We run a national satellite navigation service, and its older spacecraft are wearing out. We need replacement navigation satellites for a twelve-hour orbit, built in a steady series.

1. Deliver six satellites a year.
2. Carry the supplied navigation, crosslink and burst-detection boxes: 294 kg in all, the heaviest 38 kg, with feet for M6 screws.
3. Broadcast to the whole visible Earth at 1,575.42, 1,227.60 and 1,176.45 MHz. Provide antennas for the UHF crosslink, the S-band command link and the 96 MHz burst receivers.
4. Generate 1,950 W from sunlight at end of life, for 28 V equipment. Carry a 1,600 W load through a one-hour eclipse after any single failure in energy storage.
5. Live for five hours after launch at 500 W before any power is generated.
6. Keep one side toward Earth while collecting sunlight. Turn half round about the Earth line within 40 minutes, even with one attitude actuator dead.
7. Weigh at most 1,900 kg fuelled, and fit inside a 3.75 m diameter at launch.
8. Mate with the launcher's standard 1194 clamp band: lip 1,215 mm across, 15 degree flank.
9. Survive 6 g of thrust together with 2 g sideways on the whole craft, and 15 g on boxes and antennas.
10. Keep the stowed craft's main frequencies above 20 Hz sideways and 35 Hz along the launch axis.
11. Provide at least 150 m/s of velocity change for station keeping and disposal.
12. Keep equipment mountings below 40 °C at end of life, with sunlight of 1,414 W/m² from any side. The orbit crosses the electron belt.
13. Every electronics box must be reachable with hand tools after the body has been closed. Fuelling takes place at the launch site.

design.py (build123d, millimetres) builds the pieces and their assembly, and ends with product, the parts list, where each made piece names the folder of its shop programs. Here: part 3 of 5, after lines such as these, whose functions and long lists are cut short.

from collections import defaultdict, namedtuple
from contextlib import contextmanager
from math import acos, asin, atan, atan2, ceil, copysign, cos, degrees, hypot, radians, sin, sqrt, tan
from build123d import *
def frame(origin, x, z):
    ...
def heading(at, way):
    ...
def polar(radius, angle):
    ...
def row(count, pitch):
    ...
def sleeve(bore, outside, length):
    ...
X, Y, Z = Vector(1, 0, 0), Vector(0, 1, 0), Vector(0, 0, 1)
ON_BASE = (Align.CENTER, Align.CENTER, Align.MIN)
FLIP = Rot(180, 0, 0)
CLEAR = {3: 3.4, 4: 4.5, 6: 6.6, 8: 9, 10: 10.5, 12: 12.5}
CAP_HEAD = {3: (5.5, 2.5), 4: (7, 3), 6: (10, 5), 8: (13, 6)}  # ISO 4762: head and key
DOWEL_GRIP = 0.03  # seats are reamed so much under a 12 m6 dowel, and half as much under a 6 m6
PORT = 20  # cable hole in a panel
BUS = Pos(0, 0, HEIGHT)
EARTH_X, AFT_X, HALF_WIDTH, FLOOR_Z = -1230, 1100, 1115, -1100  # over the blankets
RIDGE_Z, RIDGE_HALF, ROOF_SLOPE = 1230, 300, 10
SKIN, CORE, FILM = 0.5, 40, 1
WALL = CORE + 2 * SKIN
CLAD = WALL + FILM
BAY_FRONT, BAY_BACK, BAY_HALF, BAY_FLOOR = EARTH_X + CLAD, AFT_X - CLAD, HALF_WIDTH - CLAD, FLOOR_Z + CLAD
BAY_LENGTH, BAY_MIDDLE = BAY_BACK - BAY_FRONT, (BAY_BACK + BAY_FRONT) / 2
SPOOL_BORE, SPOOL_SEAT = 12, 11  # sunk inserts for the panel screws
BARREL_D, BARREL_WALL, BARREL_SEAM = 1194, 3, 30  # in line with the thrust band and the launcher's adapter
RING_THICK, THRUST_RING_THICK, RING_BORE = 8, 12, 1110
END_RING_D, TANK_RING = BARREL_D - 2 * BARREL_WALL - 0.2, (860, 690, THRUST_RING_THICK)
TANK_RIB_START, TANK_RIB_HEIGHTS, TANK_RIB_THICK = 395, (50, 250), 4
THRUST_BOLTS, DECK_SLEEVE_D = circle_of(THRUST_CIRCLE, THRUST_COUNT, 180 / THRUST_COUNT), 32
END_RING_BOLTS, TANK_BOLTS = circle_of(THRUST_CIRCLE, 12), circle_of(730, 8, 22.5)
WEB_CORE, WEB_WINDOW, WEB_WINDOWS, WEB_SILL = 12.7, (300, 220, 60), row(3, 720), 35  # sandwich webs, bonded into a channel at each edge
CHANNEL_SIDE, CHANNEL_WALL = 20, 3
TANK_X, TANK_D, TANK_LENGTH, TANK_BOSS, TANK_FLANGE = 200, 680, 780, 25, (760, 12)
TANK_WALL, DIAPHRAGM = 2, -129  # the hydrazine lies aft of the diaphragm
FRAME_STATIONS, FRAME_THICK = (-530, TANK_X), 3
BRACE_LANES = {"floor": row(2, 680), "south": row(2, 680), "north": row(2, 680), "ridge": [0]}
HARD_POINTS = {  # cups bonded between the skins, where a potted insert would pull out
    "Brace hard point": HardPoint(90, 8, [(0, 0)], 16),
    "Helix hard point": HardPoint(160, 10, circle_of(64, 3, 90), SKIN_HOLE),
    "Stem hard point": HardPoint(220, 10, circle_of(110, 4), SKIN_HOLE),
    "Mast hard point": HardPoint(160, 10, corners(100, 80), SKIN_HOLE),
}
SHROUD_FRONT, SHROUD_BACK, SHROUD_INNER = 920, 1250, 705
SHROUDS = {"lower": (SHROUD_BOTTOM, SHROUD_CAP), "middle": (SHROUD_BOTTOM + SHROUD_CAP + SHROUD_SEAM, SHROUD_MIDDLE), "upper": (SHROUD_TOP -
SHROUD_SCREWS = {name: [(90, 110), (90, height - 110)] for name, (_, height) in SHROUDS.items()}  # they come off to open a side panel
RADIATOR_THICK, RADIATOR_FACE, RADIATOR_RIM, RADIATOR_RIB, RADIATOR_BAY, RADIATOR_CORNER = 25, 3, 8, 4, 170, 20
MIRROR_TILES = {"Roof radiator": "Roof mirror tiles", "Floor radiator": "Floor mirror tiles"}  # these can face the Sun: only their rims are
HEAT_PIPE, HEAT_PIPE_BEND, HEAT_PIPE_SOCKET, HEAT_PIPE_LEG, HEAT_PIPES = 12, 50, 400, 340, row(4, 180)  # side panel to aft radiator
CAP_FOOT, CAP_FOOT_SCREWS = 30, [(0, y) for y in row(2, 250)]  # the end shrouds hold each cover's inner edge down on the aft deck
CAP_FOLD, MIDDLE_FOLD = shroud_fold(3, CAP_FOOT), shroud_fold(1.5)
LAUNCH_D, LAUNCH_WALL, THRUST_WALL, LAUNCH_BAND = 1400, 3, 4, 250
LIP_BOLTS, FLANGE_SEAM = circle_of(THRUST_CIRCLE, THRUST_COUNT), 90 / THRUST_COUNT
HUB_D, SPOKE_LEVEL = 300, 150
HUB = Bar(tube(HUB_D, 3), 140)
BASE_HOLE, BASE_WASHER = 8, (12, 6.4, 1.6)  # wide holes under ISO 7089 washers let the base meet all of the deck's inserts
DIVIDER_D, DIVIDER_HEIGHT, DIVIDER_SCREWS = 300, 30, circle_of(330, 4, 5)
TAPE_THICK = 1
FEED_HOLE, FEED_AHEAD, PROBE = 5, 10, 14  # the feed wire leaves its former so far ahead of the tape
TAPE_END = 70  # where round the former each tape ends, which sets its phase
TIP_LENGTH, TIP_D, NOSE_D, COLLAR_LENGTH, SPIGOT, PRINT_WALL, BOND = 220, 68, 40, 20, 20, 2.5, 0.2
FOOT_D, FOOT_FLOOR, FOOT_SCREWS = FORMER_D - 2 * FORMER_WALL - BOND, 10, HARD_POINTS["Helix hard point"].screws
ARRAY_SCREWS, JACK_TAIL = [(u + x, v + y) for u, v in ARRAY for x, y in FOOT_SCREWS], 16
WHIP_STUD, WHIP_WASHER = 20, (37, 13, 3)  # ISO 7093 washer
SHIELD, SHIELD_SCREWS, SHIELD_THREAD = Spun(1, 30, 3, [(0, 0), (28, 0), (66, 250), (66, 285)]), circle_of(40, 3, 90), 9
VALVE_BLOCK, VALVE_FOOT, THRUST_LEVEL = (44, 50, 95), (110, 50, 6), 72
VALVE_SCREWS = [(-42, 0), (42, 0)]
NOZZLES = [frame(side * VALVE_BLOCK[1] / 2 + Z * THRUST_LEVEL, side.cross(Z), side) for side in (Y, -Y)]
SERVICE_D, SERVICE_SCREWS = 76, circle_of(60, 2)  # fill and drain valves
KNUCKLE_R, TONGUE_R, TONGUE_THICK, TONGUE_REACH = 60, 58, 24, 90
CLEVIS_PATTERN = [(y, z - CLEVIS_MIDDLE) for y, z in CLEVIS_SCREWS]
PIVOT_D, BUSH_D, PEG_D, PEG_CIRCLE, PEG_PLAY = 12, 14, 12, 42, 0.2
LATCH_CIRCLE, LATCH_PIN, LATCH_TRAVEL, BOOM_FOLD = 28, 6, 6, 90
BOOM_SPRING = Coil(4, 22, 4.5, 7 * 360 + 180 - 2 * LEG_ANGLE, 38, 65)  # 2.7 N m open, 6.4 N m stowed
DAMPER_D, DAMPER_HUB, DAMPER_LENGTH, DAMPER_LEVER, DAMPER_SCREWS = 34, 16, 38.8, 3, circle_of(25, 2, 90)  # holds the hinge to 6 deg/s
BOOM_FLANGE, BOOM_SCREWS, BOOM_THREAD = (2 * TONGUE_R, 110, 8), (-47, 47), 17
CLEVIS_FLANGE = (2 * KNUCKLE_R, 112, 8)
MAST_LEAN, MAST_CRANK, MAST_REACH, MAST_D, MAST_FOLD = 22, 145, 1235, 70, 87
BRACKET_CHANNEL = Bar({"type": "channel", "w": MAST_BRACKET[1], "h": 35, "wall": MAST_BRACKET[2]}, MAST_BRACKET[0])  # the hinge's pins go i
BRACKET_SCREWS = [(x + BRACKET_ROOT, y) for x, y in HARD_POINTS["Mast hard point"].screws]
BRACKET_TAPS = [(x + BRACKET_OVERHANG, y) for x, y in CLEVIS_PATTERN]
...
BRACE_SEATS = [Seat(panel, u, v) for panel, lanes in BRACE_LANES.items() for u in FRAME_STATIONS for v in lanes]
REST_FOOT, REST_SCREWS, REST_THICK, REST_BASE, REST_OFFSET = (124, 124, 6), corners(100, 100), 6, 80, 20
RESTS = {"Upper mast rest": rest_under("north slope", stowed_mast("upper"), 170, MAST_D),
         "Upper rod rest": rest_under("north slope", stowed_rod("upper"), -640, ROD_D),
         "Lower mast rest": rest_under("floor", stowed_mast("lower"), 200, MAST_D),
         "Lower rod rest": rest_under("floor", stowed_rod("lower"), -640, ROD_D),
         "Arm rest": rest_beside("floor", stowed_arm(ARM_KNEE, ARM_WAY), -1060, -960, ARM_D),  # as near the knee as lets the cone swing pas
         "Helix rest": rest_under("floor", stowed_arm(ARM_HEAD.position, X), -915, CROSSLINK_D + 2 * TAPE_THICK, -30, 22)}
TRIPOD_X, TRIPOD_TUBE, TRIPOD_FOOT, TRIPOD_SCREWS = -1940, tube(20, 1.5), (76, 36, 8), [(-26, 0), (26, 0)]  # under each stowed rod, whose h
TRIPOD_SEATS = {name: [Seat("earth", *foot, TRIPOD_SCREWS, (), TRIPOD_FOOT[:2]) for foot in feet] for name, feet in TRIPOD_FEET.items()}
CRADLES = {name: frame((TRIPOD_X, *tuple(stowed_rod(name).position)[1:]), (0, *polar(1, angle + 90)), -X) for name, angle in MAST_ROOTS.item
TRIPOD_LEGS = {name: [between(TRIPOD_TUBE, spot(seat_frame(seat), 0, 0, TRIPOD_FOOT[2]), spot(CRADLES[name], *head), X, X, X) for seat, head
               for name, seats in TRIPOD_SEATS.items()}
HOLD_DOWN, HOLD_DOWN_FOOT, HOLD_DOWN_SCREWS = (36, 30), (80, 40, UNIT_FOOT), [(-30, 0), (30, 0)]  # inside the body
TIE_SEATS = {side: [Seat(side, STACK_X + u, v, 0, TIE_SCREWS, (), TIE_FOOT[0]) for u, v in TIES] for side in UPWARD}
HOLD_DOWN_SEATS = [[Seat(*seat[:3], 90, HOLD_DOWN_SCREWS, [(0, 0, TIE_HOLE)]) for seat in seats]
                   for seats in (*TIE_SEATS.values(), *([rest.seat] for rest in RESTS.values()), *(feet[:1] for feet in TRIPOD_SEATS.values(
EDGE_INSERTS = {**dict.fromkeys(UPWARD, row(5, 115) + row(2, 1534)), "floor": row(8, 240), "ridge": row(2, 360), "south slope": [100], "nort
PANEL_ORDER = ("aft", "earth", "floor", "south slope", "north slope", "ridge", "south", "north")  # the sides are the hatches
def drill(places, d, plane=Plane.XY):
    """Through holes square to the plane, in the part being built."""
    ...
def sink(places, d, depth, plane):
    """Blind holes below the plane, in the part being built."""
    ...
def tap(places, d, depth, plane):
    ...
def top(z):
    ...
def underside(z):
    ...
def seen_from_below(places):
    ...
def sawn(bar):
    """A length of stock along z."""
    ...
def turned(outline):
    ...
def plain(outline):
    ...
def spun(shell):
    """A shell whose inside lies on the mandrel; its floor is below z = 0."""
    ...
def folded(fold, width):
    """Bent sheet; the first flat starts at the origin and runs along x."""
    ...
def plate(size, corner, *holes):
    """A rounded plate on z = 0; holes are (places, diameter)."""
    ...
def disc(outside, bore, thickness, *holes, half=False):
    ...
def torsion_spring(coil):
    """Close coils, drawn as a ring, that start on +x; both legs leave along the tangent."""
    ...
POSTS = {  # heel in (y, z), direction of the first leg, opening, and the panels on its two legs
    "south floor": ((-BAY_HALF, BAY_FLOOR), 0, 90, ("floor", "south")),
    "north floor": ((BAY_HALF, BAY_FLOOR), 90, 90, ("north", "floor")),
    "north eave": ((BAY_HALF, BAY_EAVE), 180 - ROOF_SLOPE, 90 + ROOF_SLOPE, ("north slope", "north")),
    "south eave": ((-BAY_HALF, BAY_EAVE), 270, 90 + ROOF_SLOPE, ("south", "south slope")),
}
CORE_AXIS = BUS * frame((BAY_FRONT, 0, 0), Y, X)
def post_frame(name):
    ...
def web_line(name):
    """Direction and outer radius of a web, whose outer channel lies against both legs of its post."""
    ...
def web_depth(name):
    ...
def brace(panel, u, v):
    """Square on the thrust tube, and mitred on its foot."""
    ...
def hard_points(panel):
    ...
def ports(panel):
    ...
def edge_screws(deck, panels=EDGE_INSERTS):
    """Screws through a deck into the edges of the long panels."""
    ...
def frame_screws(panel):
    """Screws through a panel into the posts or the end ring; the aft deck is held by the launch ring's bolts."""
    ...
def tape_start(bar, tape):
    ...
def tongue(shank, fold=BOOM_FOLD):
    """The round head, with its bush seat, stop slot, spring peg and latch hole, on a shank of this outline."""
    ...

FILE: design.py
def make_upper_leg_c():
    return sawn(TRIPOD_LEGS["upper"][2])


def make_lower_leg_a():
    return sawn(TRIPOD_LEGS["lower"][0])


def make_lower_leg_b():
    return sawn(TRIPOD_LEGS["lower"][1])


def make_lower_leg_c():
    return sawn(TRIPOD_LEGS["lower"][2])


def make_mast_tongue():
    """Cranked, so that the stowed mast lies clear above the blanket."""
    end = MAST_CRANK + TONGUE_R
    with BuildPart() as piece:
        add(tongue([(0, -TONGUE_R), (TONGUE_R, -TONGUE_R), (end, 20), (end, TONGUE_R), (0, TONGUE_R)], MAST_FOLD))
        tap([(MAST_CRANK + x, 0) for x in BOOM_SCREWS], 8, BOOM_THREAD, Plane((0, TONGUE_R, 0), x_dir=X, z_dir=Y))
    return piece.part


def make_elbow_tongue():
    corner = (ROD_D / 2, -ELBOW_REACH)
    x, y = polar(TONGUE_R, degrees(atan2(corner[1], corner[0]) + acos(TONGUE_R / hypot(*corner))))
    with BuildPart() as piece:
        add(tongue([(-x, y), (-corner[0], corner[1]), corner, (x, y)], MAST_FOLD))
        tap([(0, 0)], 12, PLUG_STUD + 3, Plane.XZ.offset(ELBOW_REACH))
    return piece.part


def make_boom_spring():
    return torsion_spring(BOOM_SPRING)


def make_boom_flange():
    return plate(BOOM_FLANGE, 40, ([(x, 0) for x in BOOM_SCREWS], CLEAR[8]), ([(0, 20)], 8))


def make_clevis_flange():
    return plate(CLEVIS_FLANGE, 8, (CLEVIS_PATTERN, 6))


def make_mast_bracket():
    with BuildPart() as piece:
        add(frame(-X * BRACKET_CHANNEL.length / 2, Y, X) * sawn(BRACKET_CHANNEL))
        drill(BRACKET_SCREWS, CLEAR[6])
        drill(BRACKET_TAPS, 6)
    return piece.part


def make_mast():
    return sawn(MAST)


def make_rod_plug():
    return turned(ROD_PLUG)


def make_antenna_rod():
    return sawn(ANTENNA_ROD)


def make_element_hub():
    with BuildPart() as piece:
        add(turned(ELEMENT_HUB))
        drill(HUB_TAPS, 3)
        drill(HUB_HOLES, HUB_HOLE)
    return piece.part


def parasitic_strip(name):
    return plate((ELEMENTS[name], *ELEMENT_STRIP), 4, ([(x, 0) for x in row(2, 2 * STRIP_SCREW)], CLEAR[3]))


def make_reflector():
    return parasitic_strip("Reflector")


def make_director_a():
    return parasitic_strip("Director A")


def make_director_b():
    return parasitic_strip("Director B")


def make_director_c():
    return parasitic_strip("Director C")


def make_director_d():
    return parasitic_strip("Director D")


def make_element():
    """One arm of a driven dipole; the inner screw is its terminal."""
    with BuildPart() as piece:
        with BuildSketch():
            with Locations((FEED_GAP / 2, 0)):
                RectangleRounded((ELEMENTS[DRIVEN] - FEED_GAP) / 2, ELEMENT_STRIP[0], 4, align=(Align.MIN, Align.CENTER))
        extrude(amount=ELEMENT_STRIP[1])
        drill([(FEED_SCREW, 0), (STRIP_SCREW, 0)], CLEAR[3])
    return piece.part


# ---------------------------------------------------------------- wings

def make_drive_plate():
    face = top(DRIVE_PLATE[2])
    with BuildPart() as piece:
        add(plate(DRIVE_PLATE, DRIVE_PLATE_CORNER, ([(0, 0)], SHAFT_PILOT), (PLATE_SCREWS, CLEAR[8]), (STUB_SCREWS, 8)))
        sink(PLATE_SCREWS, *PLATE_SINK, face)
        with BuildSketch():  # lightening pockets toward the body
            with Locations(*((x, 0) for x in PLATE_POCKETS)):
                RectangleRounded(*PLATE_POCKET[:2], 20)
        extrude(amount=PLATE_POCKET[2], mode=Mode.SUBTRACT)
    return piece.part


def make_stub_foot():
    return plate(STUB_FOOT, 12, (STUB_SCREWS, CLEAR[8]), ([(0, 0)], SHAFT_BORE))


def make_stub():
    with BuildPart() as piece:
        add(sawn(STUB))
        sink([(0, 0)], STUB_HOLE, 10, Plane((0, BOOM_SIDE / 2, STUB_PORT), z_dir=Y))
    return piece.part


def make_boom():
    return sawn(BOOM)


def make_yoke_strut():
    return sawn(YOKE_STRUTS[0])


def make_outrigger():
    """Stands 1 mm behind the tail of an edge rod, so that the folds latch before it bears. Its end stays open to vent."""
    return sawn(OUTRIGGERS[0])


def rivet_places(bar, line):
    return [(line, bar.length / 2 + hinge + rivet) for hinge in HINGES for rivet in RIVETS]


def riveted(bar, line):
    with BuildPart() as piece:
        add(sawn(bar))
        drill(rivet_places(bar, line), RIVET_HOLE, Plane.YZ)
    return piece.part


def make_root_bar():
    return riveted(ROOT_BAR, -RIVET_LINE)


def make_panel_spar():
    return riveted(PANEL_SPAR, 0)


def pinned(bar, holes):
    with BuildPart() as piece:
        add(sawn(bar))
        for z, d in holes:
            drill([(0, z)], d, Plane.XZ)
    return piece.part


def make_panel_rail():
    return pinned(PANEL_RAIL, PANEL_RAIL_PINS)


def make_inner_rod():
    return pinned(INNER_ROD, INNER_ROD_PINS)


def make_middle_rod():
    return pinned(MIDDLE_ROD, MIDDLE_ROD_PINS)


def make_outer_rod():
    return pinned(OUTER_ROD, OUTER_ROD_PINS)


def rod_pin_outline(lanes):
    """The tenon is knurled, to keep its grip in aluminium when hot."""
    tenon, journal, neck = TENON_D + 0.04, JOURNAL_D - 0.12, lanes * (ROD_WASHER + ROD_SIDE) + 0.4
    return [(0, -ROD_SIDE), (tenon, -ROD_SIDE), (tenon, 0), (journal, 0), (journal, neck), (PIN_HEAD_D, neck), (PIN_HEAD_D, neck + 3), (0, neck + 3)]


def make_rod_pin():
    return turned(rod_pin_outline(1))


def make_long_rod_pin():
    return turned(rod_pin_outline(2))


def make_rod_spacer():
    return turned(ROD_SPACER)


def make_panel_skin():
    """Half a face of a panel, from its middle line out."""
    places = [(hinge + rivet, y) for hinge in HINGES for rivet in RIVETS if hinge + rivet > 0 for y in row(2, PANEL_PITCH - 2 * RIVET_LINE)]
    with BuildPart() as piece:
        Box(PANEL_WIDTH / 2, PANEL_LENGTH, PANEL_SKIN, align=(Align.MIN, Align.CENTER, Align.MIN))
        drill(places, RIVET_HOLE + 0.3)
        drill([(y, z) for y, z in PADS if y > 0], PAD_HOLE + 1)
        drill([(y, z) for z, y in TIES if y > 0], TIE_D + 0.6)
        with BuildSketch():
            with Locations((THROUGH_LANE, 0)):
                SlotOverall(LEAD_SLOT[0] + 2, LEAD_SLOT[1] + 2, rotation=90)
        extrude(amount=PANEL_SKIN, mode=Mode.SUBTRACT)
    return piece.part


def make_panel_core():
    width = PANEL_SPAR.length
    with BuildPart() as piece:
        Box(PANEL_CORE, width, PANEL_LENGTH - 2 * PANEL_CORE)
        with Locations(*((0, y) for y in row(2, width))):
            Box(PANEL_CORE, 16, 16, mode=Mode.SUBTRACT)  # room for the ends of the rod pins
        drill(PADS, PAD_HOLE, Plane.YZ)
        drill([(y, z) for z, y in TIES], TIE_D + BOND, Plane.YZ)
        with BuildSketch(Plane.YZ):
            with GridLocations(2 * THROUGH_LANE, 0, 2, 1):
                SlotOverall(*LEAD_SLOT, rotation=90)
        extrude(amount=PANEL_CORE, both=True, mode=Mode.SUBTRACT)
    return piece.part


def make_cell_strings():
    """Eight strings between a plus and a minus bus bar, whose tails end on pads at mid-panel. Each cover glass lies on three cells, so a string has 81 in series."""
    cells = [(x / 2, y + end * CELL[1] / 2) for y in row(CELL_COUNT[1], CELL_PITCH[1]) for x, end in ((RIBBON, -1), (CELL[0], -1), (CELL[0], 1), (RIBBON, 1))]
    flank = [(RIBBON / 2, -BUS_BAR_LEVEL), *cells, (RIBBON / 2, BUS_BAR_LEVEL)]
    with BuildPart() as piece:
        with BuildSketch():
            with GridLocations(CELL_PITCH[0], 0, CELL_COUNT[0], 1):
                Polygon(*flank, *((-x, y) for x, y in reversed(flank)), align=None)
            with GridLocations(0, 2 * BUS_BAR_LEVEL, 1, 2):
                Rectangle(CELL_PITCH[0] * (CELL_COUNT[0] - 1) + RIBBON, BUS_BAR)
            with GridLocations(2 * PAD_LANE, BUS_BAR_LEVEL + PAD_LEVEL, 2, 2):
                Rectangle(BUS_BAR, BUS_BAR_LEVEL - PAD_LEVEL)
            with Locations(*PADS):
                Rectangle(PAD, PAD)
            with Locations(*((y, z) for z, y in TIES)):
                Rectangle(TIE_D + 4, TIE_D + 4, rotation=45, mode=Mode.SUBTRACT)  # corners cropped round the spools
        extrude(amount=CELL[2])
    return piece.part


def make_tie_spool():
    return turned(TIE_SPOOL)


def make_tie_cap():
    return turned(TIE_CAP)


def make_tie_post():
    return sawn(TIE_POST)


def make_tie_foot():
    return disc(*TIE_FOOT, (TIE_SCREWS, CLEAR[6]))


def make_hinge_leaf():
    """Grips the edge of a panel, which lies toward +x. The heels of its lugs meet the other leaf when the fold is shut."""
    with BuildPart() as piece:
        with BuildSketch():
            Rectangle(LEAF_DEPTH, 2 * LEAF_HALF, align=(Align.MIN, Align.CENTER))
            with Locations((LEAF_WEB, 0)):
                Rectangle(LEAF_DEPTH, LEAF_GAP, align=(Align.MIN, Align.CENTER), mode=Mode.SUBTRACT)
            chamfer(vertices().group_by(Axis.X)[-1].sort_by(Axis.Y)[1:3], LEAF_LEAD)
        extrude(amount=LEAF_LENGTH / 2, both=True)
        for low, high in LUGS:
            with BuildSketch(top(low)):
                Polygon((0, LEAF_HALF), (LEAF_DEPTH, LEAF_HALF), (LEAF_DEPTH, HEEL), (HEEL_FROM, HEEL), (HEEL_FROM, LEAF_AXIS + LUG_R), (0, LEAF_AXIS + LUG_R), align=None)
                with Locations((0, LEAF_AXIS)):
                    Circle(LUG_R)
            extrude(amount=high - low)
        drill([(0, LEAF_AXIS)], HINGE_BORE)
        drill([(RIVET_LINE, z) for z in RIVETS], RIVET_HOLE, Plane.XZ)
        sink([(0, 0)], 4, LUG_R, Plane((0, LEAF_AXIS + LUG_R, sum(LUGS[2]) / 2), z_dir=Y))
    return piece.part


def make_fold_latch():
    return plate(FOLD_LATCH, 5, ([(-RIVET_LINE, y) for y in RIVETS], RIVET_HOLE + 0.1), ([(RIVET_LINE, y) for y in RIVETS], CATCH_HOLE))


def make_hinge_pin():
    return sawn(HINGE_PIN)


def make_panel_spring():
    return torsion_spring(PANEL_SPRING)


# ---------------------------------------------------------------- wing drive and its card

def make_drive_housing():
    with BuildPart() as piece:
        add(turned(DRIVE_HOUSING))
        drill(DRIVE_SCREWS, CLEAR[6])
        drill([DRIVE_DOWEL], 6 - DOWEL_GRIP / 2)
        tap(seen_from_below(GEAR_RING_SCREWS), 4, 12, underside(HOUSING_BACK))
    return piece.part


def make_drive_shaft():
    with BuildPart() as piece:
        add(turned(DRIVE_SHAFT))
        drill(PLATE_SCREWS, 8)
        sink(seen_from_below(COUPLING_PINS), *PIN_SOCKET, underside(SHAFT_END))
        sink(seen_from_below(COUPLING_PINS), PIN_SOCKET[0] - 0.25, PIN_SOCKET[1] + 1, underside(SHAFT_END))
    return piece.part


def make_inner_spacer():
    return turned(INNER_SPACER)


def make_outer_spacer():
    return turned(OUTER_SPACER)


def make_gear_ring():
    """Carries the reducer, and clamps the outer rings of the main bearings."""
    with BuildPart() as piece:
        add(turned(GEAR_RING))
        drill(GEAR_RING_SCREWS, CLEAR[4])
        tap(GEAR_SCREWS, 3, 8, underside(GEAR_SEAT))
    return piece.part


def make_coupling():
    with BuildPart() as piece:
        add(turned(COUPLING))
        drill(OUTPUT_SCREWS, CLEAR[4])
        sink(OUTPUT_SCREWS, 8, COUPLING_THICK / 2, top(COUPLING_THICK))
        drill(COUPLING_PINS, 6 - DOWEL_GRIP / 2)
    return piece.part


def make_quill():
    """Turns with the wing: lines the reducer's bore for the leads, and drives potentiometer and slip ring by the keys in its slot."""
    with BuildPart() as piece:
        add(sawn(QUILL))
        with BuildSketch(Plane.YZ):
            with Locations((0, QUILL.length)):
                SlotCenterToCenter(2 * QUILL_SLOT[1], QUILL_SLOT[0], rotation=90)
        extrude(amount=QUILL_D, mode=Mode.SUBTRACT)
    return piece.part


def make_rotor_hub():
    with BuildPart() as piece:
        add(turned(ROTOR_HUB))
        drill(INPUT_SCREWS, CLEAR[3])
    return piece.part

def make_motor_housing():
    with BuildPart() as piece:
        add(turned(MOTOR_HOUSING))
        drill(GEAR_SCREWS, CLEAR[3])
        drill(SLIP_SCREWS, 3)
        drill([(0, LEAD_LEVEL)], LEAD_HOLE, Plane.YZ)
    return piece.part


def make_card_case():
    with BuildPart() as piece:
        add(plate(CASE_FOOT, CASE_CORNER, (CASE_SCREWS, CLEAR[6])))
        Box(*CASE, align=ON_BASE)
        for length, floor in ((CASE_ROOM[0], CARD_LEVEL), (CASE_WELL, CASE_FLOOR)):
            with BuildSketch(top(floor)):
                RectangleRounded(length, CASE_ROOM[1], CASE_CORNER)
            extrude(amount=CASE[2], mode=Mode.SUBTRACT)
        with Locations(*((x, CASE[1] / 2, CASE[2]) for x in CARD_PLUGS)):
            Box(CASE_NOTCH[0], 30, 2 * CASE_NOTCH[1], mode=Mode.SUBTRACT)
        drill(CARD_SCREWS, 3)
        tap(LID_SCREWS, 3, 10, top(CASE[2]))
    return piece.part


def make_card_lid():
    return plate((*CASE[:2], CASE_LID), 2, (LID_SCREWS, CLEAR[3]))


def make_driver_card():
    return plate(CARD, 6, (CARD_SCREWS, 3.2), (PLUG_PEGS, PLUG_PEG_D))


# ---------------------------------------------------------------- reaction wheel

def make_wheel_base():
    with BuildPart() as piece:
        add(turned(WHEEL_BASE))
        drill(WHEEL_SCREWS, CLEAR[6])
        drill(COVER_SCREWS, 3)
    return piece.part


def make_flywheel():
    with BuildPart() as piece:
        add(turned(FLYWHEEL))
        drill(RETAINER_SCREWS, 3)
        tap(BALANCE_HOLES, 4, BALANCE_DEPTH, top(FLYWHEEL_RIM))
    return piece.part


def make_spindle():
    return turned(SPINDLE)


def make_wheel_inner_spacer():
    return turned(WHEEL_INNER_SPACER)


def make_wheel_outer_spacer():
    return turned(WHEEL_OUTER_SPACER)


def make_retainer():
    return disc(RETAINER[1], RETAINER[0], RETAINER[2], (RETAINER_SCREWS, CLEAR[3]))


def make_wheel_cover():
    with BuildPart() as piece:
        add(spun(WHEEL_COVER))
        drill(WHEEL_SCREWS, CLEAR[6])
        drill(COVER_SCREWS, CLEAR[3])
        sink([(0, WHEEL_PLATE + COVER_DEPTH - WHEEL_LEAD)], LEAD_HOLE, 10, Plane.YZ.offset(COVER_R + 4))
    return piece.part


def make_skew_bracket():
    with BuildPart() as piece:
        add(folded(SKEW_FOLD, SKEW_WIDTH))
        drill([(SKEW_SPAN / 2 + x, SKEW_WIDTH / 2 + y) for x, y in SKEW_SCREWS], CLEAR[6] + 0.4)
        sink(WHEEL_SCREWS, CLEAR[6], SKEW_FOLD.thickness, Plane(SKEW_FACE))
    return piece.part


# ---------------------------------------------------------------- bought parts

def make_screw(d, length):
    head, key = CAP_HEAD[d]
    with BuildPart() as piece:
        add(plain([(0, -length), (d, -length), (d, 0), (head, 0), (head, d), (0, d)]))
        with BuildSketch(top(d)):
            RegularPolygon(key / 2, 6, major_radius=False)
        extrude(amount=-0.55 * d, mode=Mode.SUBTRACT)
    return piece.part


def make_nut(d, flats, height):
    with BuildPart() as piece:
        with BuildSketch():
            RegularPolygon(flats / 2, 6, major_radius=False)
            Circle(d / 2, mode=Mode.SUBTRACT)
        extrude(amount=height)
    return piece.part


def make_dowel(d, length):
    return turned(sleeve(0, d, length))


def make_set_screw():
    return plain([(0, -4), (3, -4), (4, -3.5), (4, 0), (0, 0)])


def make_rivet():
    grip = 2 * LEAF_HALF
    return plain([(0, -grip - 2), (6.4, -grip - 2), (6.4, -grip), (4, -grip), (4, 0), (7, 0), (5, 2.2), (0, 2.2)])


def make_bearing_ring(size, outer):
    bore, outside, width = size
    parting = bore + 0.32 * (outside - bore)
    return plain(sleeve(parting + 0.2, outside, width) if outer else sleeve(bore, parting, width))


def make_seal():
    bore, outside, width = SEAL
    return plain([(bore, 2), (bore + 3, 2), (bore + 4, width - 2), (outside - 3, width - 2), (outside - 3, 0), (outside, 0), (outside, width), (bore + 2, width), (bore, 3)])


def make_lock_nut():
    with BuildPart() as piece:
        add(plain([(50, 0), (58, 0), (70, 3), (70, 11), (50, 11)]))
        with PolarLocations(35, 4):
            Box(5, 6, 30, mode=Mode.SUBTRACT)
    return piece.part


def make_reducer_housing():
    flange, thick = GEAR_FLANGE
    with BuildPart() as piece:
        add(plain([(26.9, -25.5), (GEAR_BODY, -25.5), (GEAR_BODY, 0), (flange, 0), (flange, thick), (GEAR_BODY, thick),
                   (GEAR_BODY, GEAR_OUTPUT - 4), (62.9, GEAR_OUTPUT - 4), (62.9, 2), (26.9, 2)]))
        drill(GEAR_SCREWS, 3.5)
    return piece.part


def make_reducer_output():
    with BuildPart() as piece:
        add(plain([(26.9, 2.3), (OUTPUT_D, 2.3), (OUTPUT_D, GEAR_OUTPUT), (26.9, GEAR_OUTPUT)]))
        sink(OUTPUT_SCREWS, 4, 6, top(GEAR_OUTPUT))
    return piece.part


def make_reducer_input():
    with BuildPart() as piece:
        add(plain([(21, GEAR_INPUT), (34, GEAR_INPUT), (34, -25.9), (26, -25.9), (26, GEAR_OUTPUT + 1), (21, GEAR_OUTPUT + 1)]))
        sink(INPUT_SCREWS, 3, 5, underside(GEAR_INPUT))
    return piece.part


def make_stator():
    inner, outer, high = STATOR_BORE + 2.6, STATOR_D - 5, STATOR_STACK + WINDING
    with BuildPart() as piece:
        add(plain([(inner, -WINDING), (outer, -WINDING), (outer, 0), (STATOR_D, 0), (STATOR_D, STATOR_STACK), (outer, STATOR_STACK), (outer, high),
                   (inner, high), (inner, STATOR_STACK), (STATOR_BORE, STATOR_STACK), (STATOR_BORE, 0), (inner, 0)]))
        with Locations((0, 0, -WINDING), (0, 0, high)), PolarLocations((inner + outer) / 4, 18, 10):
            Box(10, 1, 1.5 * WINDING, mode=Mode.SUBTRACT)  # between the coils
    return piece.part


def make_rotor():
    outer = STATOR_BORE - 2 * AIR_GAP
    return plain([(ROTOR_BORE, -2), (outer, -2), (outer, STATOR_STACK + 2), (ROTOR_BORE, STATOR_STACK + 2)])


def make_potentiometer_case():
    return disc(66, 30.4, POT_LENGTH, (SLIP_SCREWS, CLEAR[3]))


def keyed(outline, length):
    """A hub that slides on the quill, with a key for its slot."""
    with BuildPart() as piece:
        add(plain(outline))
        with Locations((QUILL_D / 2, 0, 1)):
            Box(2 * QUILL.section["wall"] - 0.2, QUILL_SLOT[0] - 0.04, length, align=ON_BASE)
    return piece.part


def make_potentiometer_wiper():
    return keyed([(QUILL_D + 0.1, 1), (30, 1), (30, POT_LENGTH - 1), (QUILL_D + 0.1, POT_LENGTH - 1)], POT_LENGTH - 2)


def make_slip_ring_case():
    with BuildPart() as piece:
        add(plain([(26.4, 0), (66, 0), (66, 4), (48, 4), (48, SLIP_LENGTH), (0, SLIP_LENGTH), (0, SLIP_LENGTH - 4), (30.4, SLIP_LENGTH - 4), (30.4, 4), (26.4, 4)]))
        drill(SLIP_SCREWS, CLEAR[3])
    return piece.part


def make_slip_ring_rotor():
    return keyed([(QUILL_D + 0.1, 1), (26, 1), (26, 4.3), (30, 4.3), (30, SLIP_LENGTH - 4.3), (0, SLIP_LENGTH - 4.3), (0, ROTOR_SOCKET), (QUILL_D + 0.1, ROTOR_SOCKET)], 16)


def make_bush():
    return plain([(PIVOT_D + 0.05, -TONGUE_THICK + 1), (BUSH_D, -TONGUE_THICK + 1), (BUSH_D, 0), (20, 0), (20, 0.9), (PIVOT_D + 0.05, 0.9)])


def make_latch_body():
    with BuildPart() as piece:
        add(make_nut(LATCH_PIN + 0.06, 14, 7))
        add(plain([(LATCH_PIN + 0.06, -20), (12, -20), (12, 0), (LATCH_PIN + 0.06, 0)]))
    return piece.part


def make_latch_pin():
    tip = -20 - LATCH_TRAVEL
    return turned([(0, tip), (LATCH_PIN, tip), (LATCH_PIN, 7), (14, 7), (14, 16), (0, 16)])


def make_hold_down():
    """Anchors the cord that ties a stowed wing or boom down, and burns it through. The cut cords are left out."""
    with BuildPart() as piece:
        add(plate(HOLD_DOWN_FOOT, 6, (HOLD_DOWN_SCREWS, CLEAR[6])))
        Cylinder(HOLD_DOWN[0] / 2, HOLD_DOWN[1], align=ON_BASE)
        sink([(0, 0)], 6, 20, underside(0))
    return piece.part


def make_cord_cutter():
    with BuildPart() as piece:
        Cylinder(CORD_CUTTER[0] / 2, CORD_CUTTER[1], align=ON_BASE)
        sink([(0, 0)], 3, 10, underside(0))
    return piece.part


def make_feed_hybrid():
    return plate(HYBRID, 2)


def make_boom_damper_case():
    with BuildPart() as piece:
        add(disc(DAMPER_D, DAMPER_HUB + 0.2, DAMPER_LENGTH))
        sink(DAMPER_SCREWS, 4, 9, underside(0))
    return piece.part


def make_boom_damper_rotor():
    """Its lever sits on the tongue's spring peg."""
    with BuildPart() as piece:
        with BuildSketch():
            Circle(DAMPER_D / 2)
            SlotCenterPoint((PEG_CIRCLE / 2, 0), (PEG_CIRCLE, 0), 20)
        extrude(amount=DAMPER_LEVER)
        Cylinder(DAMPER_HUB / 2, DAMPER_LENGTH - 1, align=(Align.CENTER, Align.CENTER, Align.MAX))
        drill([(0, 0), (PEG_CIRCLE, 0)], PEG_D + 0.6)
    return piece.part


def make_fold_damper_half():
    """One knuckle with its strap, in the frame of the leaf that it is screwed to."""
    with BuildPart() as piece:
        with BuildSketch(top(0.4)):
            with Locations((0, LEAF_AXIS)):
                Circle(LUG_R)
                Rectangle(LUG_R + 1, LEAF_AXIS - LEAF_HALF, align=(Align.MIN, Align.MAX))
                Circle(HINGE_PIN_D / 2 + 0.3, mode=Mode.SUBTRACT)
        extrude(amount=24)
        with Locations((LEAF_DEPTH, LEAF_HALF, -12)):
            Box(LEAF_DEPTH - LUG_R - 0.5, DAMPER_STRAP, 36.4, align=(Align.MAX, Align.MIN, Align.MIN))
        drill([(RIVET_LINE, 0)], 4, Plane.XZ)
    return piece.part


def make_disc_spring():
    outside, bore, thickness, height = DISC_SPRING
    return plain([(bore, height - thickness), (outside, 0), (outside, thickness), (bore, height)])


def make_whip_washer():
    return disc(*WHIP_WASHER)


def make_base_washer():
    return disc(*BASE_WASHER)


def make_port_liner():
    return disc(PORT - 0.1, 14, WALL)


def make_lead_liner():
    return disc(LEAD_HOLE - 0.1, 4, LINER_LENGTH)


def make_foot_liner():
    return disc(SHAFT_BORE - 0.1, 18, STUB_FOOT[2])


def make_grommet():
    wall, bore, lip = STUB.section["wall"], STUB_HOLE - 5, STUB_HOLE + 3
    return plain([(bore, -wall - 1.5), (STUB_HOLE, -wall - 1.5), (STUB_HOLE, 0), (lip, 0), (lip, 1.5), (bore, 1.5)])


def make_rod_washer():
    return disc(24, JOURNAL_D + 0.5, ROD_WASHER - 0.1)


def make_feed_jack():
    with BuildPart() as piece:
        add(plain([(0, -JACK_TAIL), (8, -JACK_TAIL), (8, -10), (10, -10), (10, 0), (3, 0), (3, PROBE), (0, PROBE)]))
        with BuildSketch():
            RegularPolygon(8, 6, major_radius=False)
        extrude(amount=5)
    return piece.part


def make_divider():
    with BuildPart() as piece:
        add(disc(DIVIDER_D + 56, 0, UNIT_FOOT, (DIVIDER_SCREWS, CLEAR[6])))
        Cylinder(DIVIDER_D / 2, DIVIDER_HEIGHT, align=ON_BASE)
    return piece.part


def make_whip():
    with BuildPart() as piece:
        Sphere(36, arc_size1=0, align=ON_BASE)
        add(plain([(0, -WHIP_STUD), (12, -WHIP_STUD), (12, 10), (7, 10), (5, 190), (0, 190)]))
    return piece.part


def thruster_unit(nozzles, shielded):
    """Valve block, catalyst beds and nozzles come welded into one leak-tested unit."""
    with BuildPart() as piece:
        add(plate(VALVE_FOOT, 6, (VALVE_SCREWS, CLEAR[6])))
        Box(*VALVE_BLOCK, align=ON_BASE)
        for at in nozzles:
            add(at * plain([(2, 0), (26, 0), (26, 10), (10, 14), (10, 40), (28, 44), (28, 85), (8, 95), (26, 130), (24, 130), (2, 95)]))
            if shielded:
                sink(SHIELD_SCREWS, 3, SHIELD_THREAD, Plane(at))
    return piece.part


def make_thruster_pair():
    return thruster_unit(NOZZLES, True)


def make_trim_thruster():
    return thruster_unit(NOZZLES[:1], False)


def make_service_valve(cap):
    """The caps differ, so that the hydrazine hose can't go on the gas valve."""
    with BuildPart() as piece:
        add(plain([(4, 0), (SERVICE_D, 0), (SERVICE_D, UNIT_FOOT), (16, UNIT_FOOT), (16, 50), (0, 50), (0, 30), (4, 30)]))
        drill(SERVICE_SCREWS, CLEAR[6])
        with BuildSketch(top(34)):
            RegularPolygon(cap / 2, 6, major_radius=False)
        extrude(amount=18)
    return piece.part


def make_heat_pipe():
    """One leg runs along -x into the side panel, the other along y on the back of the shroud."""
    reach = SHROUD_BACK - MIDDLE_FOLD.thickness - HEAT_PIPE / 2 - BAY_BACK + HEAT_PIPE_SOCKET
    with BuildPart() as piece:
        with BuildLine():
            FilletPolyline((-reach, 0), (0, 0), (0, HEAT_PIPE_LEG), radius=HEAT_PIPE_BEND)
        with BuildSketch(Plane.YZ.offset(-reach)):
            Rectangle(HEAT_PIPE, HEAT_PIPE)
        sweep()
    return piece.part


def make_engine():
    with BuildPart() as piece:
        add(plain([(3, 0), (90, 0), (90, 6), (40, 6), (40, 60), (18, 66), (18, 90), (46, 96), (46, 150), (14, 165), (60, 225), (57, 225), (3, 165)]))
        sink(ENGINE_SCREWS, CLEAR[6], 6, top(6))
    return piece.part


def make_hydrazine():
    with BuildPart() as piece:
        with BuildSketch(Plane.XZ):
            SlotOverall(TANK_LENGTH - 2 * TANK_WALL, TANK_D - 2 * TANK_WALL, rotation=90)
            split(bisect_by=Plane.YZ)
        revolve(axis=Axis.Z)
        split(bisect_by=top(DIAPHRAGM))
    return piece.part


def make_tank():
    """The gas room ahead of the diaphragm is undrawn."""
    with BuildPart() as piece:
        with BuildSketch(Plane.XZ):
            SlotOverall(TANK_LENGTH, TANK_D, rotation=90)
            Rectangle(30, TANK_LENGTH + 2 * TANK_BOSS)  # gas and propellant ports
            Rectangle(*TANK_FLANGE, align=(Align.CENTER, Align.MIN))
            split(bisect_by=Plane.YZ)
        revolve(axis=Axis.Z)
        drill(TANK_BOLTS, CLEAR[8])
        sink([(0, 0)], 4, 2 * TANK_BOSS, top(TANK_LENGTH / 2 + TANK_BOSS))
        add(make_hydrazine(), mode=Mode.SUBTRACT)
    return piece.part


def unit_foot(unit):
    return plate((unit.length + 2 * UNIT_EAR, unit.width, UNIT_FOOT), 6, (unit_screws(unit), CLEAR[6]))


def make_unit(name):
    """A ribbed case on a foot, with its three keyed plugs toward +y."""
    unit = UNITS[name]
    with BuildPart() as piece:
        add(unit_foot(unit))
        if name == "Battery":
            Box(unit.length, unit.width, 70, align=ON_BASE)
            with GridLocations(102, 102, 6, 4):
                add(plain([(0, 70), (92, 70), (92, unit.height - 45), (50, unit.height - 15), (14, unit.height - 12), (14, unit.height), (0, unit.height)]))
            with Locations((0, unit.width / 2)):
                Box(50, 10, POWER_LEVEL + 25, align=(Align.CENTER, Align.MAX, Align.MIN))
        else:
            Box(unit.length, unit.width, unit.height, align=ON_BASE)
            with Locations((0, 0, unit.height)), GridLocations(50, 0, unit.length // 50 - 1, 1):
                Box(4, unit.width, 8, mode=Mode.SUBTRACT)  # between the card frames
        if name == "Fuse unit":
            with Locations((-unit.length / 2, 0, SOCKET_LEVEL)):
                Box(2 * SOCKET_REACH, unit.width - 50, 24)  # a row of sockets toward the aisle
        else:
            with Locations(*(frame((x, unit.width / 2, SOCKET_LEVEL), X, Y) for x in row(3, SOCKET_PITCH))):
                Cylinder(14, SOCKET_REACH, align=ON_BASE)
        for x in POWER_SOCKETS.get(name, ()):
            with Locations(frame((x, unit.width / 2, POWER_LEVEL), X, Y)):
                Cylinder(20, SOCKET_REACH, align=ON_BASE)
    return piece.part


def make_sensor(name):
    unit = SENSORS[name]
    with BuildPart() as piece:
        Box(unit.length, unit.width, unit.height, align=ON_BASE)
        chamfer(piece.edges().group_by(Axis.Z)[-1], 5)
        add(unit_foot(unit))
        sink([(x, 0) for x in row(2, unit.length / 2)], unit.width / 4, 3, top(unit.height))  # windows
    return piece.part


def make_eye(name):
    d, height = EYES[name]
    with BuildPart() as piece:
        add(disc(d + 44, 0, UNIT_FOOT, (eye_screws(name), CLEAR[6])))
        Cylinder(d / 2, height, align=ON_BASE)
        if name == "Dosimeter":
            with Locations((0, 0, 30)), PolarLocations(d / 2, 16):
                Box(44, 18, height, align=ON_BASE, mode=Mode.SUBTRACT)  # between the fins
        if name == "Optical sensor":
            with BuildSketch(top(height)):  # sunshade with a spider
                Circle(d / 2 - 12)
                Circle(d / 6, mode=Mode.SUBTRACT)
                with PolarLocations(d / 4, 4, 45):
                    Rectangle(d / 2, 8, mode=Mode.SUBTRACT)
            extrude(amount=-50, mode=Mode.SUBTRACT)
    return piece.part


# ---------------------------------------------------------------- assembly: every copy is noted with its place, body, joins and step

PLACES, BODIES = defaultdict(list), defaultdict(list, bus=[])
JOINS, JOINTS, STOPS, LOOPS, COUPLES, SPRINGS, DRIVES, CABLES, LIMBS = ([] for _ in range(9))
BENCH, STEPS = [], [[]]


def note(name, at, body="bus", **joins):
    PLACES[name].append(at)
    copy = f"{name}-{len(PLACES[name])}"
    BODIES[body].append(copy)
    for how, others in joins.items():
        JOINS.extend([copy, other, how] for other in ([others] if isinstance(others, str) else others))
    return copy


def step(copies, way, travel):
    STEPS[-1].append({"put": copies, "from": way, "travel": travel})
    return copies


def fit(name, at, body="bus", way=Z, travel=120, **joins):
    """Puts one copy on; it comes from a direction in its own frame."""
    return step([note(name, at, body, **joins)], heading(at, way), travel)[0]


def screws(d, length, at, places, body="bus"):
    return step([note(f"Screw M{d}x{length}", at * Pos(*p), body) for p in places], heading(at, Z), length + 5)


def under_rim(name, lift, at, places, aside, clear):
    """A circle of screws or washers under a rim: each passes beside the rim, and comes to its hole along the radius."""
    for place in map(Vector, places):
        copy = note(name, at * Pos(place))
        STEPS[-1].append({"put": [copy], "path": [heading(at, Z * lift), heading(at, place.normalized() * aside), heading(at, Z * clear)]})


def covered_screws(d, length, at, places, aside, clear):
    under_rim(f"Screw M{d}x{length}", length + 5, at, places, aside, clear)


@contextmanager
def group(name, way, travel):
    """What is fitted inside is built on the bench first, and goes on as one."""
    STEPS.append([])
    yield
    BENCH.append({"group": name, "steps": STEPS.pop()})
    step([f"@{name}"], way, travel)


def hinge(name, on, moves, at, **more):
    JOINTS.append({"name": name, "type": "hinge", "on": on, "moves": moves, "at": at.position, "axis": heading(at, Z), **more})


def bearing(kind, at, outer_body, inner_body, way):
    return step([note(f"{kind} outer ring", at, outer_body), note(f"{kind} inner ring", at, inner_body)], heading(at, way), 120)


def sandwich_web(name, at, channel):
    kind = name.split()[1].title()
    with group(f"{name} web", heading(at, Y), 120):
        core = fit(f"{kind} web core", at, glue=channel)
        for level, way in ((-SKIN, -Z), (WEB_CORE, Z)):
            fit(f"{kind} web", at * Pos(0, 0, level), way=way, glue=core)
    with group(f"{name} post", heading(at, Y), 120):
        corner = fit(f"{kind} post", CORE_AXIS * post_frame(name))
        back = (BAY_LENGTH / 2, web_depth(name) + CHANNEL_WALL, WEB_CORE / 2)
        fit("Web channel", at * frame(back, -Z, -X), way=Y, weld=corner, glue=core)


def core_structure():
    """Welded in a jig before the webs are bonded in; the holes for the panels and the launch ring are drilled and tapped last."""
    middle, barrels = CORE_AXIS * Pos(0, 0, BAY_LENGTH / 2), []
    for course in (middle * FLIP, middle):
        for turn in (BARREL_SEAM, BARREL_SEAM + 180):
            barrels.append(fit("Barrel", course * Rot(0, 0, turn), way=Y, weld=barrels))
    beside = lambda way: [copy for copy, place in zip(barrels, PLACES["Barrel"]) if heading(place, Y).dot(way) > 0]
    front, tank = (CORE_AXIS * Pos(0, 0, x - BAY_FRONT) for x in FRAME_STATIONS)
    with group("tank mount", X, 1200):
        ring = fit("Tank ring", tank * Pos(0, 0, -TANK_RING[2]))
        collar = fit("Ring frame", tank * Pos(0, 0, -FRAME_THICK), weld=[ring, *barrels[2:]])
        for name in POSTS:
            at = tank * Rot(0, 0, web_line(name)[0]) * frame((0, TANK_RIB_THICK / 2, 0), X, -Y)
            fit("Tank rib", at, way=Y, weld=[ring, collar, beside(heading(at, X))[1]])
    fit("Ring frame", front * Pos(0, 0, -FRAME_THICK), way=-Z, travel=800, weld=barrels[:2])
    fit("End ring", CORE_AXIS, way=-Z, weld=barrels[:2])
    fit("Thrust ring", CORE_AXIS * Pos(0, 0, BAY_LENGTH - THRUST_RING_THICK), weld=barrels[2:])
    for seat in BRACE_SEATS:
        at = brace(*seat[:3]).place
        strut = fit("Side brace" if seat.panel in UPWARD else f"{seat.panel.title()} brace", at, weld=beside(heading(at, Z))[seat.u > BAY_MIDDLE])
        fit("Brace foot", seat_frame(seat), way=-Z, weld=strut)
    rays = [CORE_AXIS * Rot(0, 0, web_line(name)[0]) for name in POSTS]
    channels = [fit("Web channel", ray * frame(X * BARREL_D / 2, -Y, Z), way=Y, weld=beside(heading(ray, X))) for ray in rays]
    for name, ray, channel in zip(POSTS, rays, channels):
        sandwich_web(name, ray * frame((BARREL_D / 2 + CHANNEL_WALL, -WEB_CORE / 2, BAY_LENGTH / 2), Z, Y), channel)
    fit("Tank", tank, travel=1400)
    screws(8, 25, tank * Pos(0, 0, TANK_FLANGE[1]), TANK_BOLTS)


def halves(panel):
    return (" A", " B") if panel in SEAMS else ("",)


def sandwich(panel):
    at, name = PANELS[panel], panel.capitalize()
    core, cups = fit(f"{name} core", at * Pos(0, 0, SKIN)), {}
    for kind, seat in hard_points(panel):  # each has its floor toward its load
        cups[seat.u, seat.v] = fit(kind, seat_frame(seat) * FLIP * Pos(0, 0, SKIN), glue=[core, *(skin_under(*seat[:3], face) for face in (1, 2))])
    for level, way in ((0, -Z), (SKIN + CORE, Z)):
        strips = [fit(f"{name} splice", at * Pos(Z * level - way * SKIN), way=way, glue=core)] if panel in SEAMS else []
        for half in halves(panel):
            fit(f"{name} skin{half}", at * Pos(0, 0, level), way=way, glue=[core, *strips])
    if panel == LAUNCH_SEAT.panel:
        step([note("Deck sleeve", at * Pos(*place), glue=core) for place in THRUST_BOLTS], heading(at, Z), 60)
    for place, d in ports(panel):
        if d == PORT:
            fit("Port liner", at * Pos(*place), travel=60, glue=cups.get(place, core))

def skin_under(panel, u, v, face=2):
    """The first copy of a skin is the inner one, the second the outer."""
    half = ""
    if panel in SEAMS:
        across, at = SEAMS[panel]
        half = " A" if across.dot(Vector(u, v)) < at else " B"
    return f"{panel.capitalize()} skin{half}-{face}"


def bolt_on(name, seat):
    copy = fit(name, seat_frame(seat), travel=400)
    screws(6, 20, seat_frame(seat) * Pos(0, 0, UNIT_FOOT), seat.inserts)
    return copy


def bond_on(name, seat, **joins):
    return fit(name, seat_frame(seat), glue=skin_under(*seat[:3]), **joins)


def reaction_wheel(name, at):
    wheel = f"{name} wheel"
    level = lambda z: at * Pos(0, 0, z)
    brim = WHEEL_PLATE + WHEEL_COVER.thickness
    with group(wheel, heading(at, Z), 400):
        base = fit("Wheel base", at)
        fit("Spindle", at, press=base)
        stator = fit("Wheel stator", level(WHEEL_STATOR), glue=base)
        with group(f"{name} flywheel", heading(at, Z), 120):
            flywheel = fit("Flywheel", at, wheel)
            rotor = fit("Wheel rotor", level(WHEEL_STATOR), wheel, -Z, glue=flywheel)
            bearing("Wheel bearing", level(WHEEL_LEVELS[0]), wheel, "bus", Z)
            fit("Wheel outer spacer", level(WHEEL_LEVELS[0] + WHEEL_BEARING[2]), wheel)
            fit("Wheel inner spacer", level(WHEEL_LEVELS[0] + WHEEL_BEARING[2]))
            bearing("Wheel bearing", level(WHEEL_LEVELS[1]), wheel, "bus", Z)
            fit("Retainer", level(WHEEL_WEB), wheel)
            screws(3, 8, level(WHEEL_WEB + RETAINER[2]), RETAINER_SCREWS, wheel)
        fit("Nut M12", level(WHEEL_WEB))
        cover = fit("Wheel cover", level(WHEEL_PLATE + COVER_DEPTH) * FLIP, way=-Z)
        fit("Lead liner", level(WHEEL_LEAD) * frame((COVER_R - LINER_LENGTH / 2, 0, 0), Y, X), travel=20, glue=cover)
        screws(3, 8, level(brim), COVER_SCREWS)
    screws(6, 20, level(brim), WHEEL_SCREWS)
    hinge(wheel, "bus", wheel, at)
    DRIVES.append({"joint": wheel, "by": [stator, rotor], "rated": 0.2, "peak": 0.25, "speed": 36000})


def wing_frame(side):
    out = heading(PANELS[side], Z)
    return BUS * frame(X * WING_X + out * BAY_HALF, heading(Rot(0, WING_TILT, 0), X), out)


def wing_drive(side):
    shaft, rotor = f"{side} shaft", f"{side} rotor"
    fixed = lambda z=0: PANELS[side] * Pos(WING_X, 0, z)
    turning = lambda z=0: wing_frame(side) * Pos(0, 0, z)
    inward = heading(fixed(), -Z)
    with group(f"{side} drive", inward, 400):
        housing = fit("Drive housing", fixed())
        fit("Dowel 6x20", fixed(HOUSING_FLANGE) * Pos(*DRIVE_DOWEL), press=housing)
        fit("Lip seal", fixed(HOUSING_FRONT - SEAL[2]), press=housing)
        fit("Drive shaft", turning(), shaft)
        bearing("Main bearing", fixed(BEARING_LEVELS[0]), "bus", shaft, -Z)
        fit("Inner spacer", turning(BEARING_LEVELS[1] + MAIN_BEARING[2]), shaft, -Z)
        fit("Outer spacer", fixed(BEARING_LEVELS[1] + MAIN_BEARING[2]), way=-Z)
        bearing("Main bearing", fixed(BEARING_LEVELS[1]), "bus", shaft, -Z)
        fit("Lock nut", turning(BEARING_LEVELS[1]) * FLIP, shaft)
        fit("Gear ring", fixed(), way=-Z)
        screws(4, 30, fixed(GEAR_SEAT) * FLIP, seen_from_below(GEAR_RING_SCREWS))
        with group(f"{side} gearhead", inward, 200):
            _, output, wave = step([note("Reducer housing", fixed(GEAR_LEVEL)), note("Reducer output", turning(GEAR_LEVEL), shaft),
                                    note("Reducer input", fixed(GEAR_LEVEL), rotor)], inward, 100)
            coupling = fit("Coupling", turning(OUTPUT_LEVEL), shaft)
            screws(4, 10, turning(OUTPUT_LEVEL + COUPLING_THICK / 2), OUTPUT_SCREWS, shaft)
            for place in COUPLING_PINS:
                fit("Dowel 6x20", turning(OUTPUT_LEVEL + 1) * Pos(*place), shaft, press=coupling)
            fit("Quill", turning(OUTPUT_LEVEL + COUPLING_THICK) * FLIP, shaft, -Z, 200, glue=coupling)
            hub = fit("Rotor hub", fixed(INPUT_LEVEL), rotor, -Z)
            screws(3, 8, fixed(INPUT_LEVEL - 4) * FLIP, INPUT_SCREWS, rotor)
            magnets = fit("Stepper rotor", fixed(STATOR_LEVEL), rotor, -Z, glue=hub)
        with group(f"{side} motor", inward, 200):
            can = fit("Motor housing", fixed())
            for way in (X, -X):
                fit("Lead liner", fixed(LEAD_LEVEL) * frame(way * WINDING_ROOM / 2, Y, way), travel=20, glue=can)
            stator = fit("Stepper stator", fixed(STATOR_LEVEL), glue=can)
        screws(3, 20, fixed(GEAR_LEVEL - 6) * FLIP, GEAR_SCREWS)
        for level, case, core in ((MOTOR_BACK, "Potentiometer case", "Potentiometer wiper"), (MOTOR_BACK - POT_LENGTH, "Slip ring case", "Slip ring rotor")):
            step([note(case, fixed(level) * FLIP), note(core, turning(level) * FLIP, shaft)], inward, 100)
        screws(3, 20, fixed(MOTOR_BACK - POT_LENGTH - 4) * FLIP, SLIP_SCREWS)
    screws(6, 20, fixed(HOUSING_FLANGE) * FLIP, DRIVE_SCREWS)
    hinge(f"{side} wing", "bus", shaft, fixed())
    hinge(rotor, "bus", rotor, fixed(STATOR_LEVEL))
    COUPLES.append({"follows": rotor, "drive": f"{side} wing", "ratio": -GEAR_RATIO, "between": [wave, output], "unit": True})
    DRIVES.append({"joint": f"{side} wing", "by": [stator, magnets], "rated": 40, "peak": 48, "speed": 0.6, "brake": False})


def driver_box(seat):
    at = seat_frame(seat)
    bolt_on("Card case", seat)
    fit("Driver card", at * Pos(0, 0, CARD_LEVEL))
    screws(3, 8, at * Pos(0, 0, CARD_LEVEL + CARD[2]), CARD_SCREWS)
    fit("Card lid", at * Pos(0, 0, CASE[2]))
    screws(3, 16, at * Pos(0, 0, CASE[2] + CASE_LID), LID_SCREWS)


SKEW_BRACKET = seat_frame(SKEW_SEAT) * Pos(-SKEW_SPAN / 2, -SKEW_WIDTH / 2)
WHEELS = {**{name: seat_frame(seat) for name, seat in WHEEL_SEATS.items()}, "skew": SKEW_BRACKET * SKEW_FACE}


def equipped_panel(panel):
    with group(f"{panel} panel", heading(PANELS[panel], Z), 600):
        sandwich(panel)
        if panel in UPWARD:
            wing_drive(panel)
            for seat in CASE_SEATS[panel]:
                driver_box(seat)
            sensors([panel])
        if panel == SKEW_SEAT.panel:
            with group("skewed wheel", heading(SKEW_BRACKET, Z), 400):
                fit("Skew bracket", SKEW_BRACKET)
                reaction_wheel("skew", WHEELS["skew"])
                under = WHEELS["skew"] * Pos(0, 0, -SKEW_FOLD.thickness) * FLIP
                step([note("Nut M6", under * Pos(*p)) for p in WHEEL_SCREWS], heading(under, Z), 20)
            screws(6, 20, seat_frame(SKEW_SEAT) * Pos(0, 0, SKEW_FOLD.thickness), SKEW_SCREWS)
        for name, seat in WHEEL_SEATS.items():
            if seat.panel == panel:
                reaction_wheel(name, WHEELS[name])
        for name, seat in [("Hold-down", seat) for seat in sum(HOLD_DOWN_SEATS, [])] + UNIT_SEATS + [("Fuse unit", seat) for seat in FUSE_SEATS.values()]:
            if seat.panel == panel:
                bolt_on(name, seat)
    if frame_screws(panel):
        screws(6, 20, PANELS[panel] * Pos(0, 0, SPOOL_SEAT), frame_screws(panel))
    if panel in BRACE_LANES:
        screws(8, 20, PANELS[panel] * Pos(0, 0, SKIN + HARD_POINTS["Brace hard point"].floor), [(seat.u, seat.v) for seat in BRACE_SEATS if seat.panel == panel])


def sensors(panels):
    for name, seat in SENSOR_SEATS:
        if seat.panel in panels:
            bolt_on(name, seat)


def screw_and_blanket(panels):
    for deck in ("aft", "earth"):
        screws(6, 20, PANELS[deck] * Pos(0, 0, SPOOL_SEAT), edge_screws(deck, [panel for panel in panels if panel in EDGE_INSERTS]))
    for panel in reversed(panels):
        for half, side in zip(halves(panel), (-Y, Y)):  # the aft halves slide in under the launch band
            way, travel = (side, LAUNCH_D) if panel == LAUNCH_SEAT.panel else (Z, 120)
            fit(f"{panel.capitalize()} blanket{half}", PANELS[panel] * Pos(0, 0, WALL), way=way, travel=travel, glue=f"{panel.capitalize()} skin{half}-2")


def open_body():
    """Both sides stay off until every line is welded and every lead plugged."""
    panels = [panel for panel in PANEL_ORDER if panel not in UPWARD]
    core_structure()
    for panel in panels[:-1]:
        equipped_panel(panel)
        if panel == LAUNCH_SEAT.panel:
            launch_ring()
    heel = RIDGE_HALF - CLAD * tan(radians(ROOF_SLOPE / 2))
    rails = []
    for side, y, turn in (("South", -heel, 180 + ROOF_SLOPE), ("North", heel, 180)):
        rail = note("Ridge rail", CORE_AXIS * Pos(y, RIDGE_Z - CLAD) * Rot(0, 0, turn), glue=f"{side} slope skin-1")
        STEPS[-1].append({"put": [rail], "path": [[0, -y / 2, -30], [0, 0, 200]]})
        rails.append(rail)
    equipped_panel("ridge")
    JOINS.extend([rail, "Ridge skin-1", "glue"] for rail in rails)
    screw_and_blanket(panels)
    sensors(panels)


def close_sides():
    """The leads to each side panel have a service loop, and are plugged while it stands off the frame."""
    for side in UPWARD:
        equipped_panel(side)
    screw_and_blanket(list(UPWARD))


def thermal_covers():
    """Each side's shrouds, aft radiator and heat pipes slide on and off as one cover."""
    thickness = lambda name: (MIDDLE_FOLD if name == "middle" else CAP_FOLD).thickness
    for side, up in UPWARD.items():
        with group(f"{side} cover", X, 700):
            back, shrouds = fit("Aft radiator", BUS * frame((SHROUD_BACK, -up * (SHROUD_INNER + HALF_WIDTH) / 2, 0), Z, X)), {}
            for name, (low, height) in SHROUDS.items():
                at = BUS * frame((SHROUD_FRONT, -up * (HALF_WIDTH - FILM + thickness(name)), low + height if up > 0 and name != "upper" else low), X, Y * up)
                shrouds[name] = fit(f"{side if name == 'upper' else name} shroud".capitalize(), at, way=-X, glue=back)
            for z in HEAT_PIPES:
                corner = (SHROUD_BACK - thickness("middle") - HEAT_PIPE / 2, -up * (BAY_HALF + WALL / 2), z)
                fit("Heat pipe", BUS * frame(corner, X, Z * up), way=-X, travel=400, glue=shrouds["middle"])
        for name, (low, _) in SHROUDS.items():
            screws(6, 16, PANELS[side] * Pos(SHROUD_FRONT, 0, WALL + thickness(name)), [(x, up * (low + y)) for x, y in SHROUD_SCREWS[name]])
    for seat in CAP_SEATS:
        screws(6, 16, seat_frame(seat) * Pos(0, 0, CAP_FOLD.thickness), CAP_FOOT_SCREWS)
    for seat in LID_SEATS:
        bond_on("Shroud lid", seat)
    for name, seat in RADIATOR_SEATS + [("Roof patch", PATCH_SEAT)]:
        base = bond_on(name, seat)
        if name in MIRROR_TILES:
            fit(MIRROR_TILES[name], seat_frame(seat) * Pos(0, 0, RADIATOR_THICK), glue=base)


def welded_halves(name, at, partners, way=Z):
    first = fit(name, at, way=way, weld=partners[0])
    return [first, fit(name, at * Rot(0, 0, 180), way=Y, weld=[first, partners[1]])]


def launch_ring():
    """The load runs in one line from the lip through thrust band, deck sleeves and thrust ring into the tube."""
    at, flange = seat_frame(LAUNCH_SEAT), RING_THICK + LAUNCH_BAND
    level = lambda z, turn=0: at * Pos(0, 0, z) * Rot(0, 0, turn)
    with group("launch ring", X, 400):
        bands = welded_halves("Thrust band", level(RING_THICK, 45), 2 * [fit("Launch foot", at)])
        spokes = [fit("Spoke", level(SPOKE_LEVEL, 90 * k + 90) * frame(X * HUB_D / 2, Y, X), way=Y, travel=300, weld=bands[k // 2]) for k in range(4)]
        hub = fit("Hub", level(SPOKE_LEVEL - HUB.length / 2), travel=300, weld=spokes)
        fit("Hub cap", level(SPOKE_LEVEL + HUB.length / 2), weld=hub)
        welded_halves("Launch band", level(RING_THICK, 45), welded_halves("Launch flange", level(flange, FLANGE_SEAM), bands), Y)
    screws(8, 65, level(RING_THICK), THRUST_BOLTS)
    fit("Lip ring", level(flange + RING_THICK))
    covered_screws(8, 25, level(flange) * FLIP, LIP_BOLTS, -60, -150)


def launch_restraints():
    for n, seat in enumerate(sum(TIE_SEATS.values(), [])):
        at = seat_frame(seat) * Pos(0, 0, TIE_FOOT[2])
        with group(f"wing post {n + 1}", heading(at, Z), 100):
            column = fit("Tie post", at, weld=fit("Tie foot", seat_frame(seat)))
            fit("Tie cap", at * Pos(0, 0, TIE_POST.length), glue=column)
        screws(6, 25, at, TIE_SCREWS)
    for name, rest in RESTS.items():
        at = seat_frame(rest.seat) * Pos(0, 0, REST_FOOT[2])
        with group(name.lower(), heading(at, Z), 100):
            fit(name, rest_frame(rest.seat, rest.tilt), way=Y, weld=fit("Rest foot", seat_frame(rest.seat)))
        screws(6, 20, at, REST_SCREWS)
    for name, seats in TRIPOD_SEATS.items():
        with group(f"{name} tripod", -X, 900):
            cradle = fit("Rod cradle", CRADLES[name])
            for leg, bar, seat in zip("ABC", TRIPOD_LEGS[name], seats):
                fit("Tripod foot", seat_frame(seat), way=-Z, weld=fit(f"{name.title()} leg {leg}", bar.place, way=-Z, weld=cradle))
        for seat in seats:
            screws(6, 20, seat_frame(seat) * Pos(0, 0, TRIPOD_FOOT[2]), TRIPOD_SCREWS)


def thrusters():
    for name, seat in [*(("Orbit thruster", seat) for seat in ENGINE_SEATS), *(("Trim thruster", seat) for seat in TRIM_SEATS), *SERVICE_SEATS.items()]:
        bolt_on(name, seat)
    for n, seat in enumerate(THRUSTER_SEATS):
        with group(f"thruster pair {n + 1}", heading(seat_frame(seat), Z), 300):
            fit("Thruster pair", seat_frame(seat))
            for nozzle in NOZZLES:
                at = seat_frame(seat) * nozzle * Pos(0, 0, SHIELD.thickness)
                fit("Plume shield", at, travel=140)
                screws(3, 8, at, SHIELD_SCREWS)
        screws(6, 20, seat_frame(seat) * Pos(0, 0, UNIT_FOOT), VALVE_SCREWS)


def helix_foot(name, at):
    foot = fit(name, at)
    fit("Feed jack", at * Pos(0, 0, FOOT_FLOOR))
    return foot


def wound_former(kind, at, bar, tape, body="bus", **joins):
    """A wire, soldered at both ends, joins the tape to the probe of the jack below it."""
    start, outside, ahead = tape_start(bar, tape), tape.former / 2 + TAPE_THICK, degrees(2 * FEED_AHEAD / tape.former)
    at = at * Rot(0, 0, TAPE_END - 360 * tape.turns - ahead)
    former = fit(f"{kind} former", at, body, **joins)
    fit(f"{kind} tape", at * Pos(0, 0, start) * Rot(0, 0, ahead), body, travel=bar.length, glue=former)
    loop = [(0, 0), (outside + 5, 0), polar(outside + 5, ahead), polar(outside, 1.8 * ahead)]
    cable(FEED_WIRE, on(body, PLACES["Feed jack"][-1], (0, 0, PROBE)) + on(body, at, *((*place, start) for place in loop)))
    return former


def helix(name, kind, at, bar, tape, screw):
    """The feed wire is soldered and threaded on the bench, before the foot is bonded in. A long driver reaches the screws through the open nose."""
    with group(name, heading(at, Z), 1500):
        former = wound_former(kind, at, bar, tape, glue=helix_foot("Helix foot", at))
    screws(6, screw, at * Pos(0, 0, FOOT_FLOOR), FOOT_SCREWS)
    tip = fit("Helix tip", at * Pos(0, 0, bar.length), glue=former)
    fit("Tip ring", at * Pos(0, 0, bar.length + TIP_LENGTH), glue=tip)
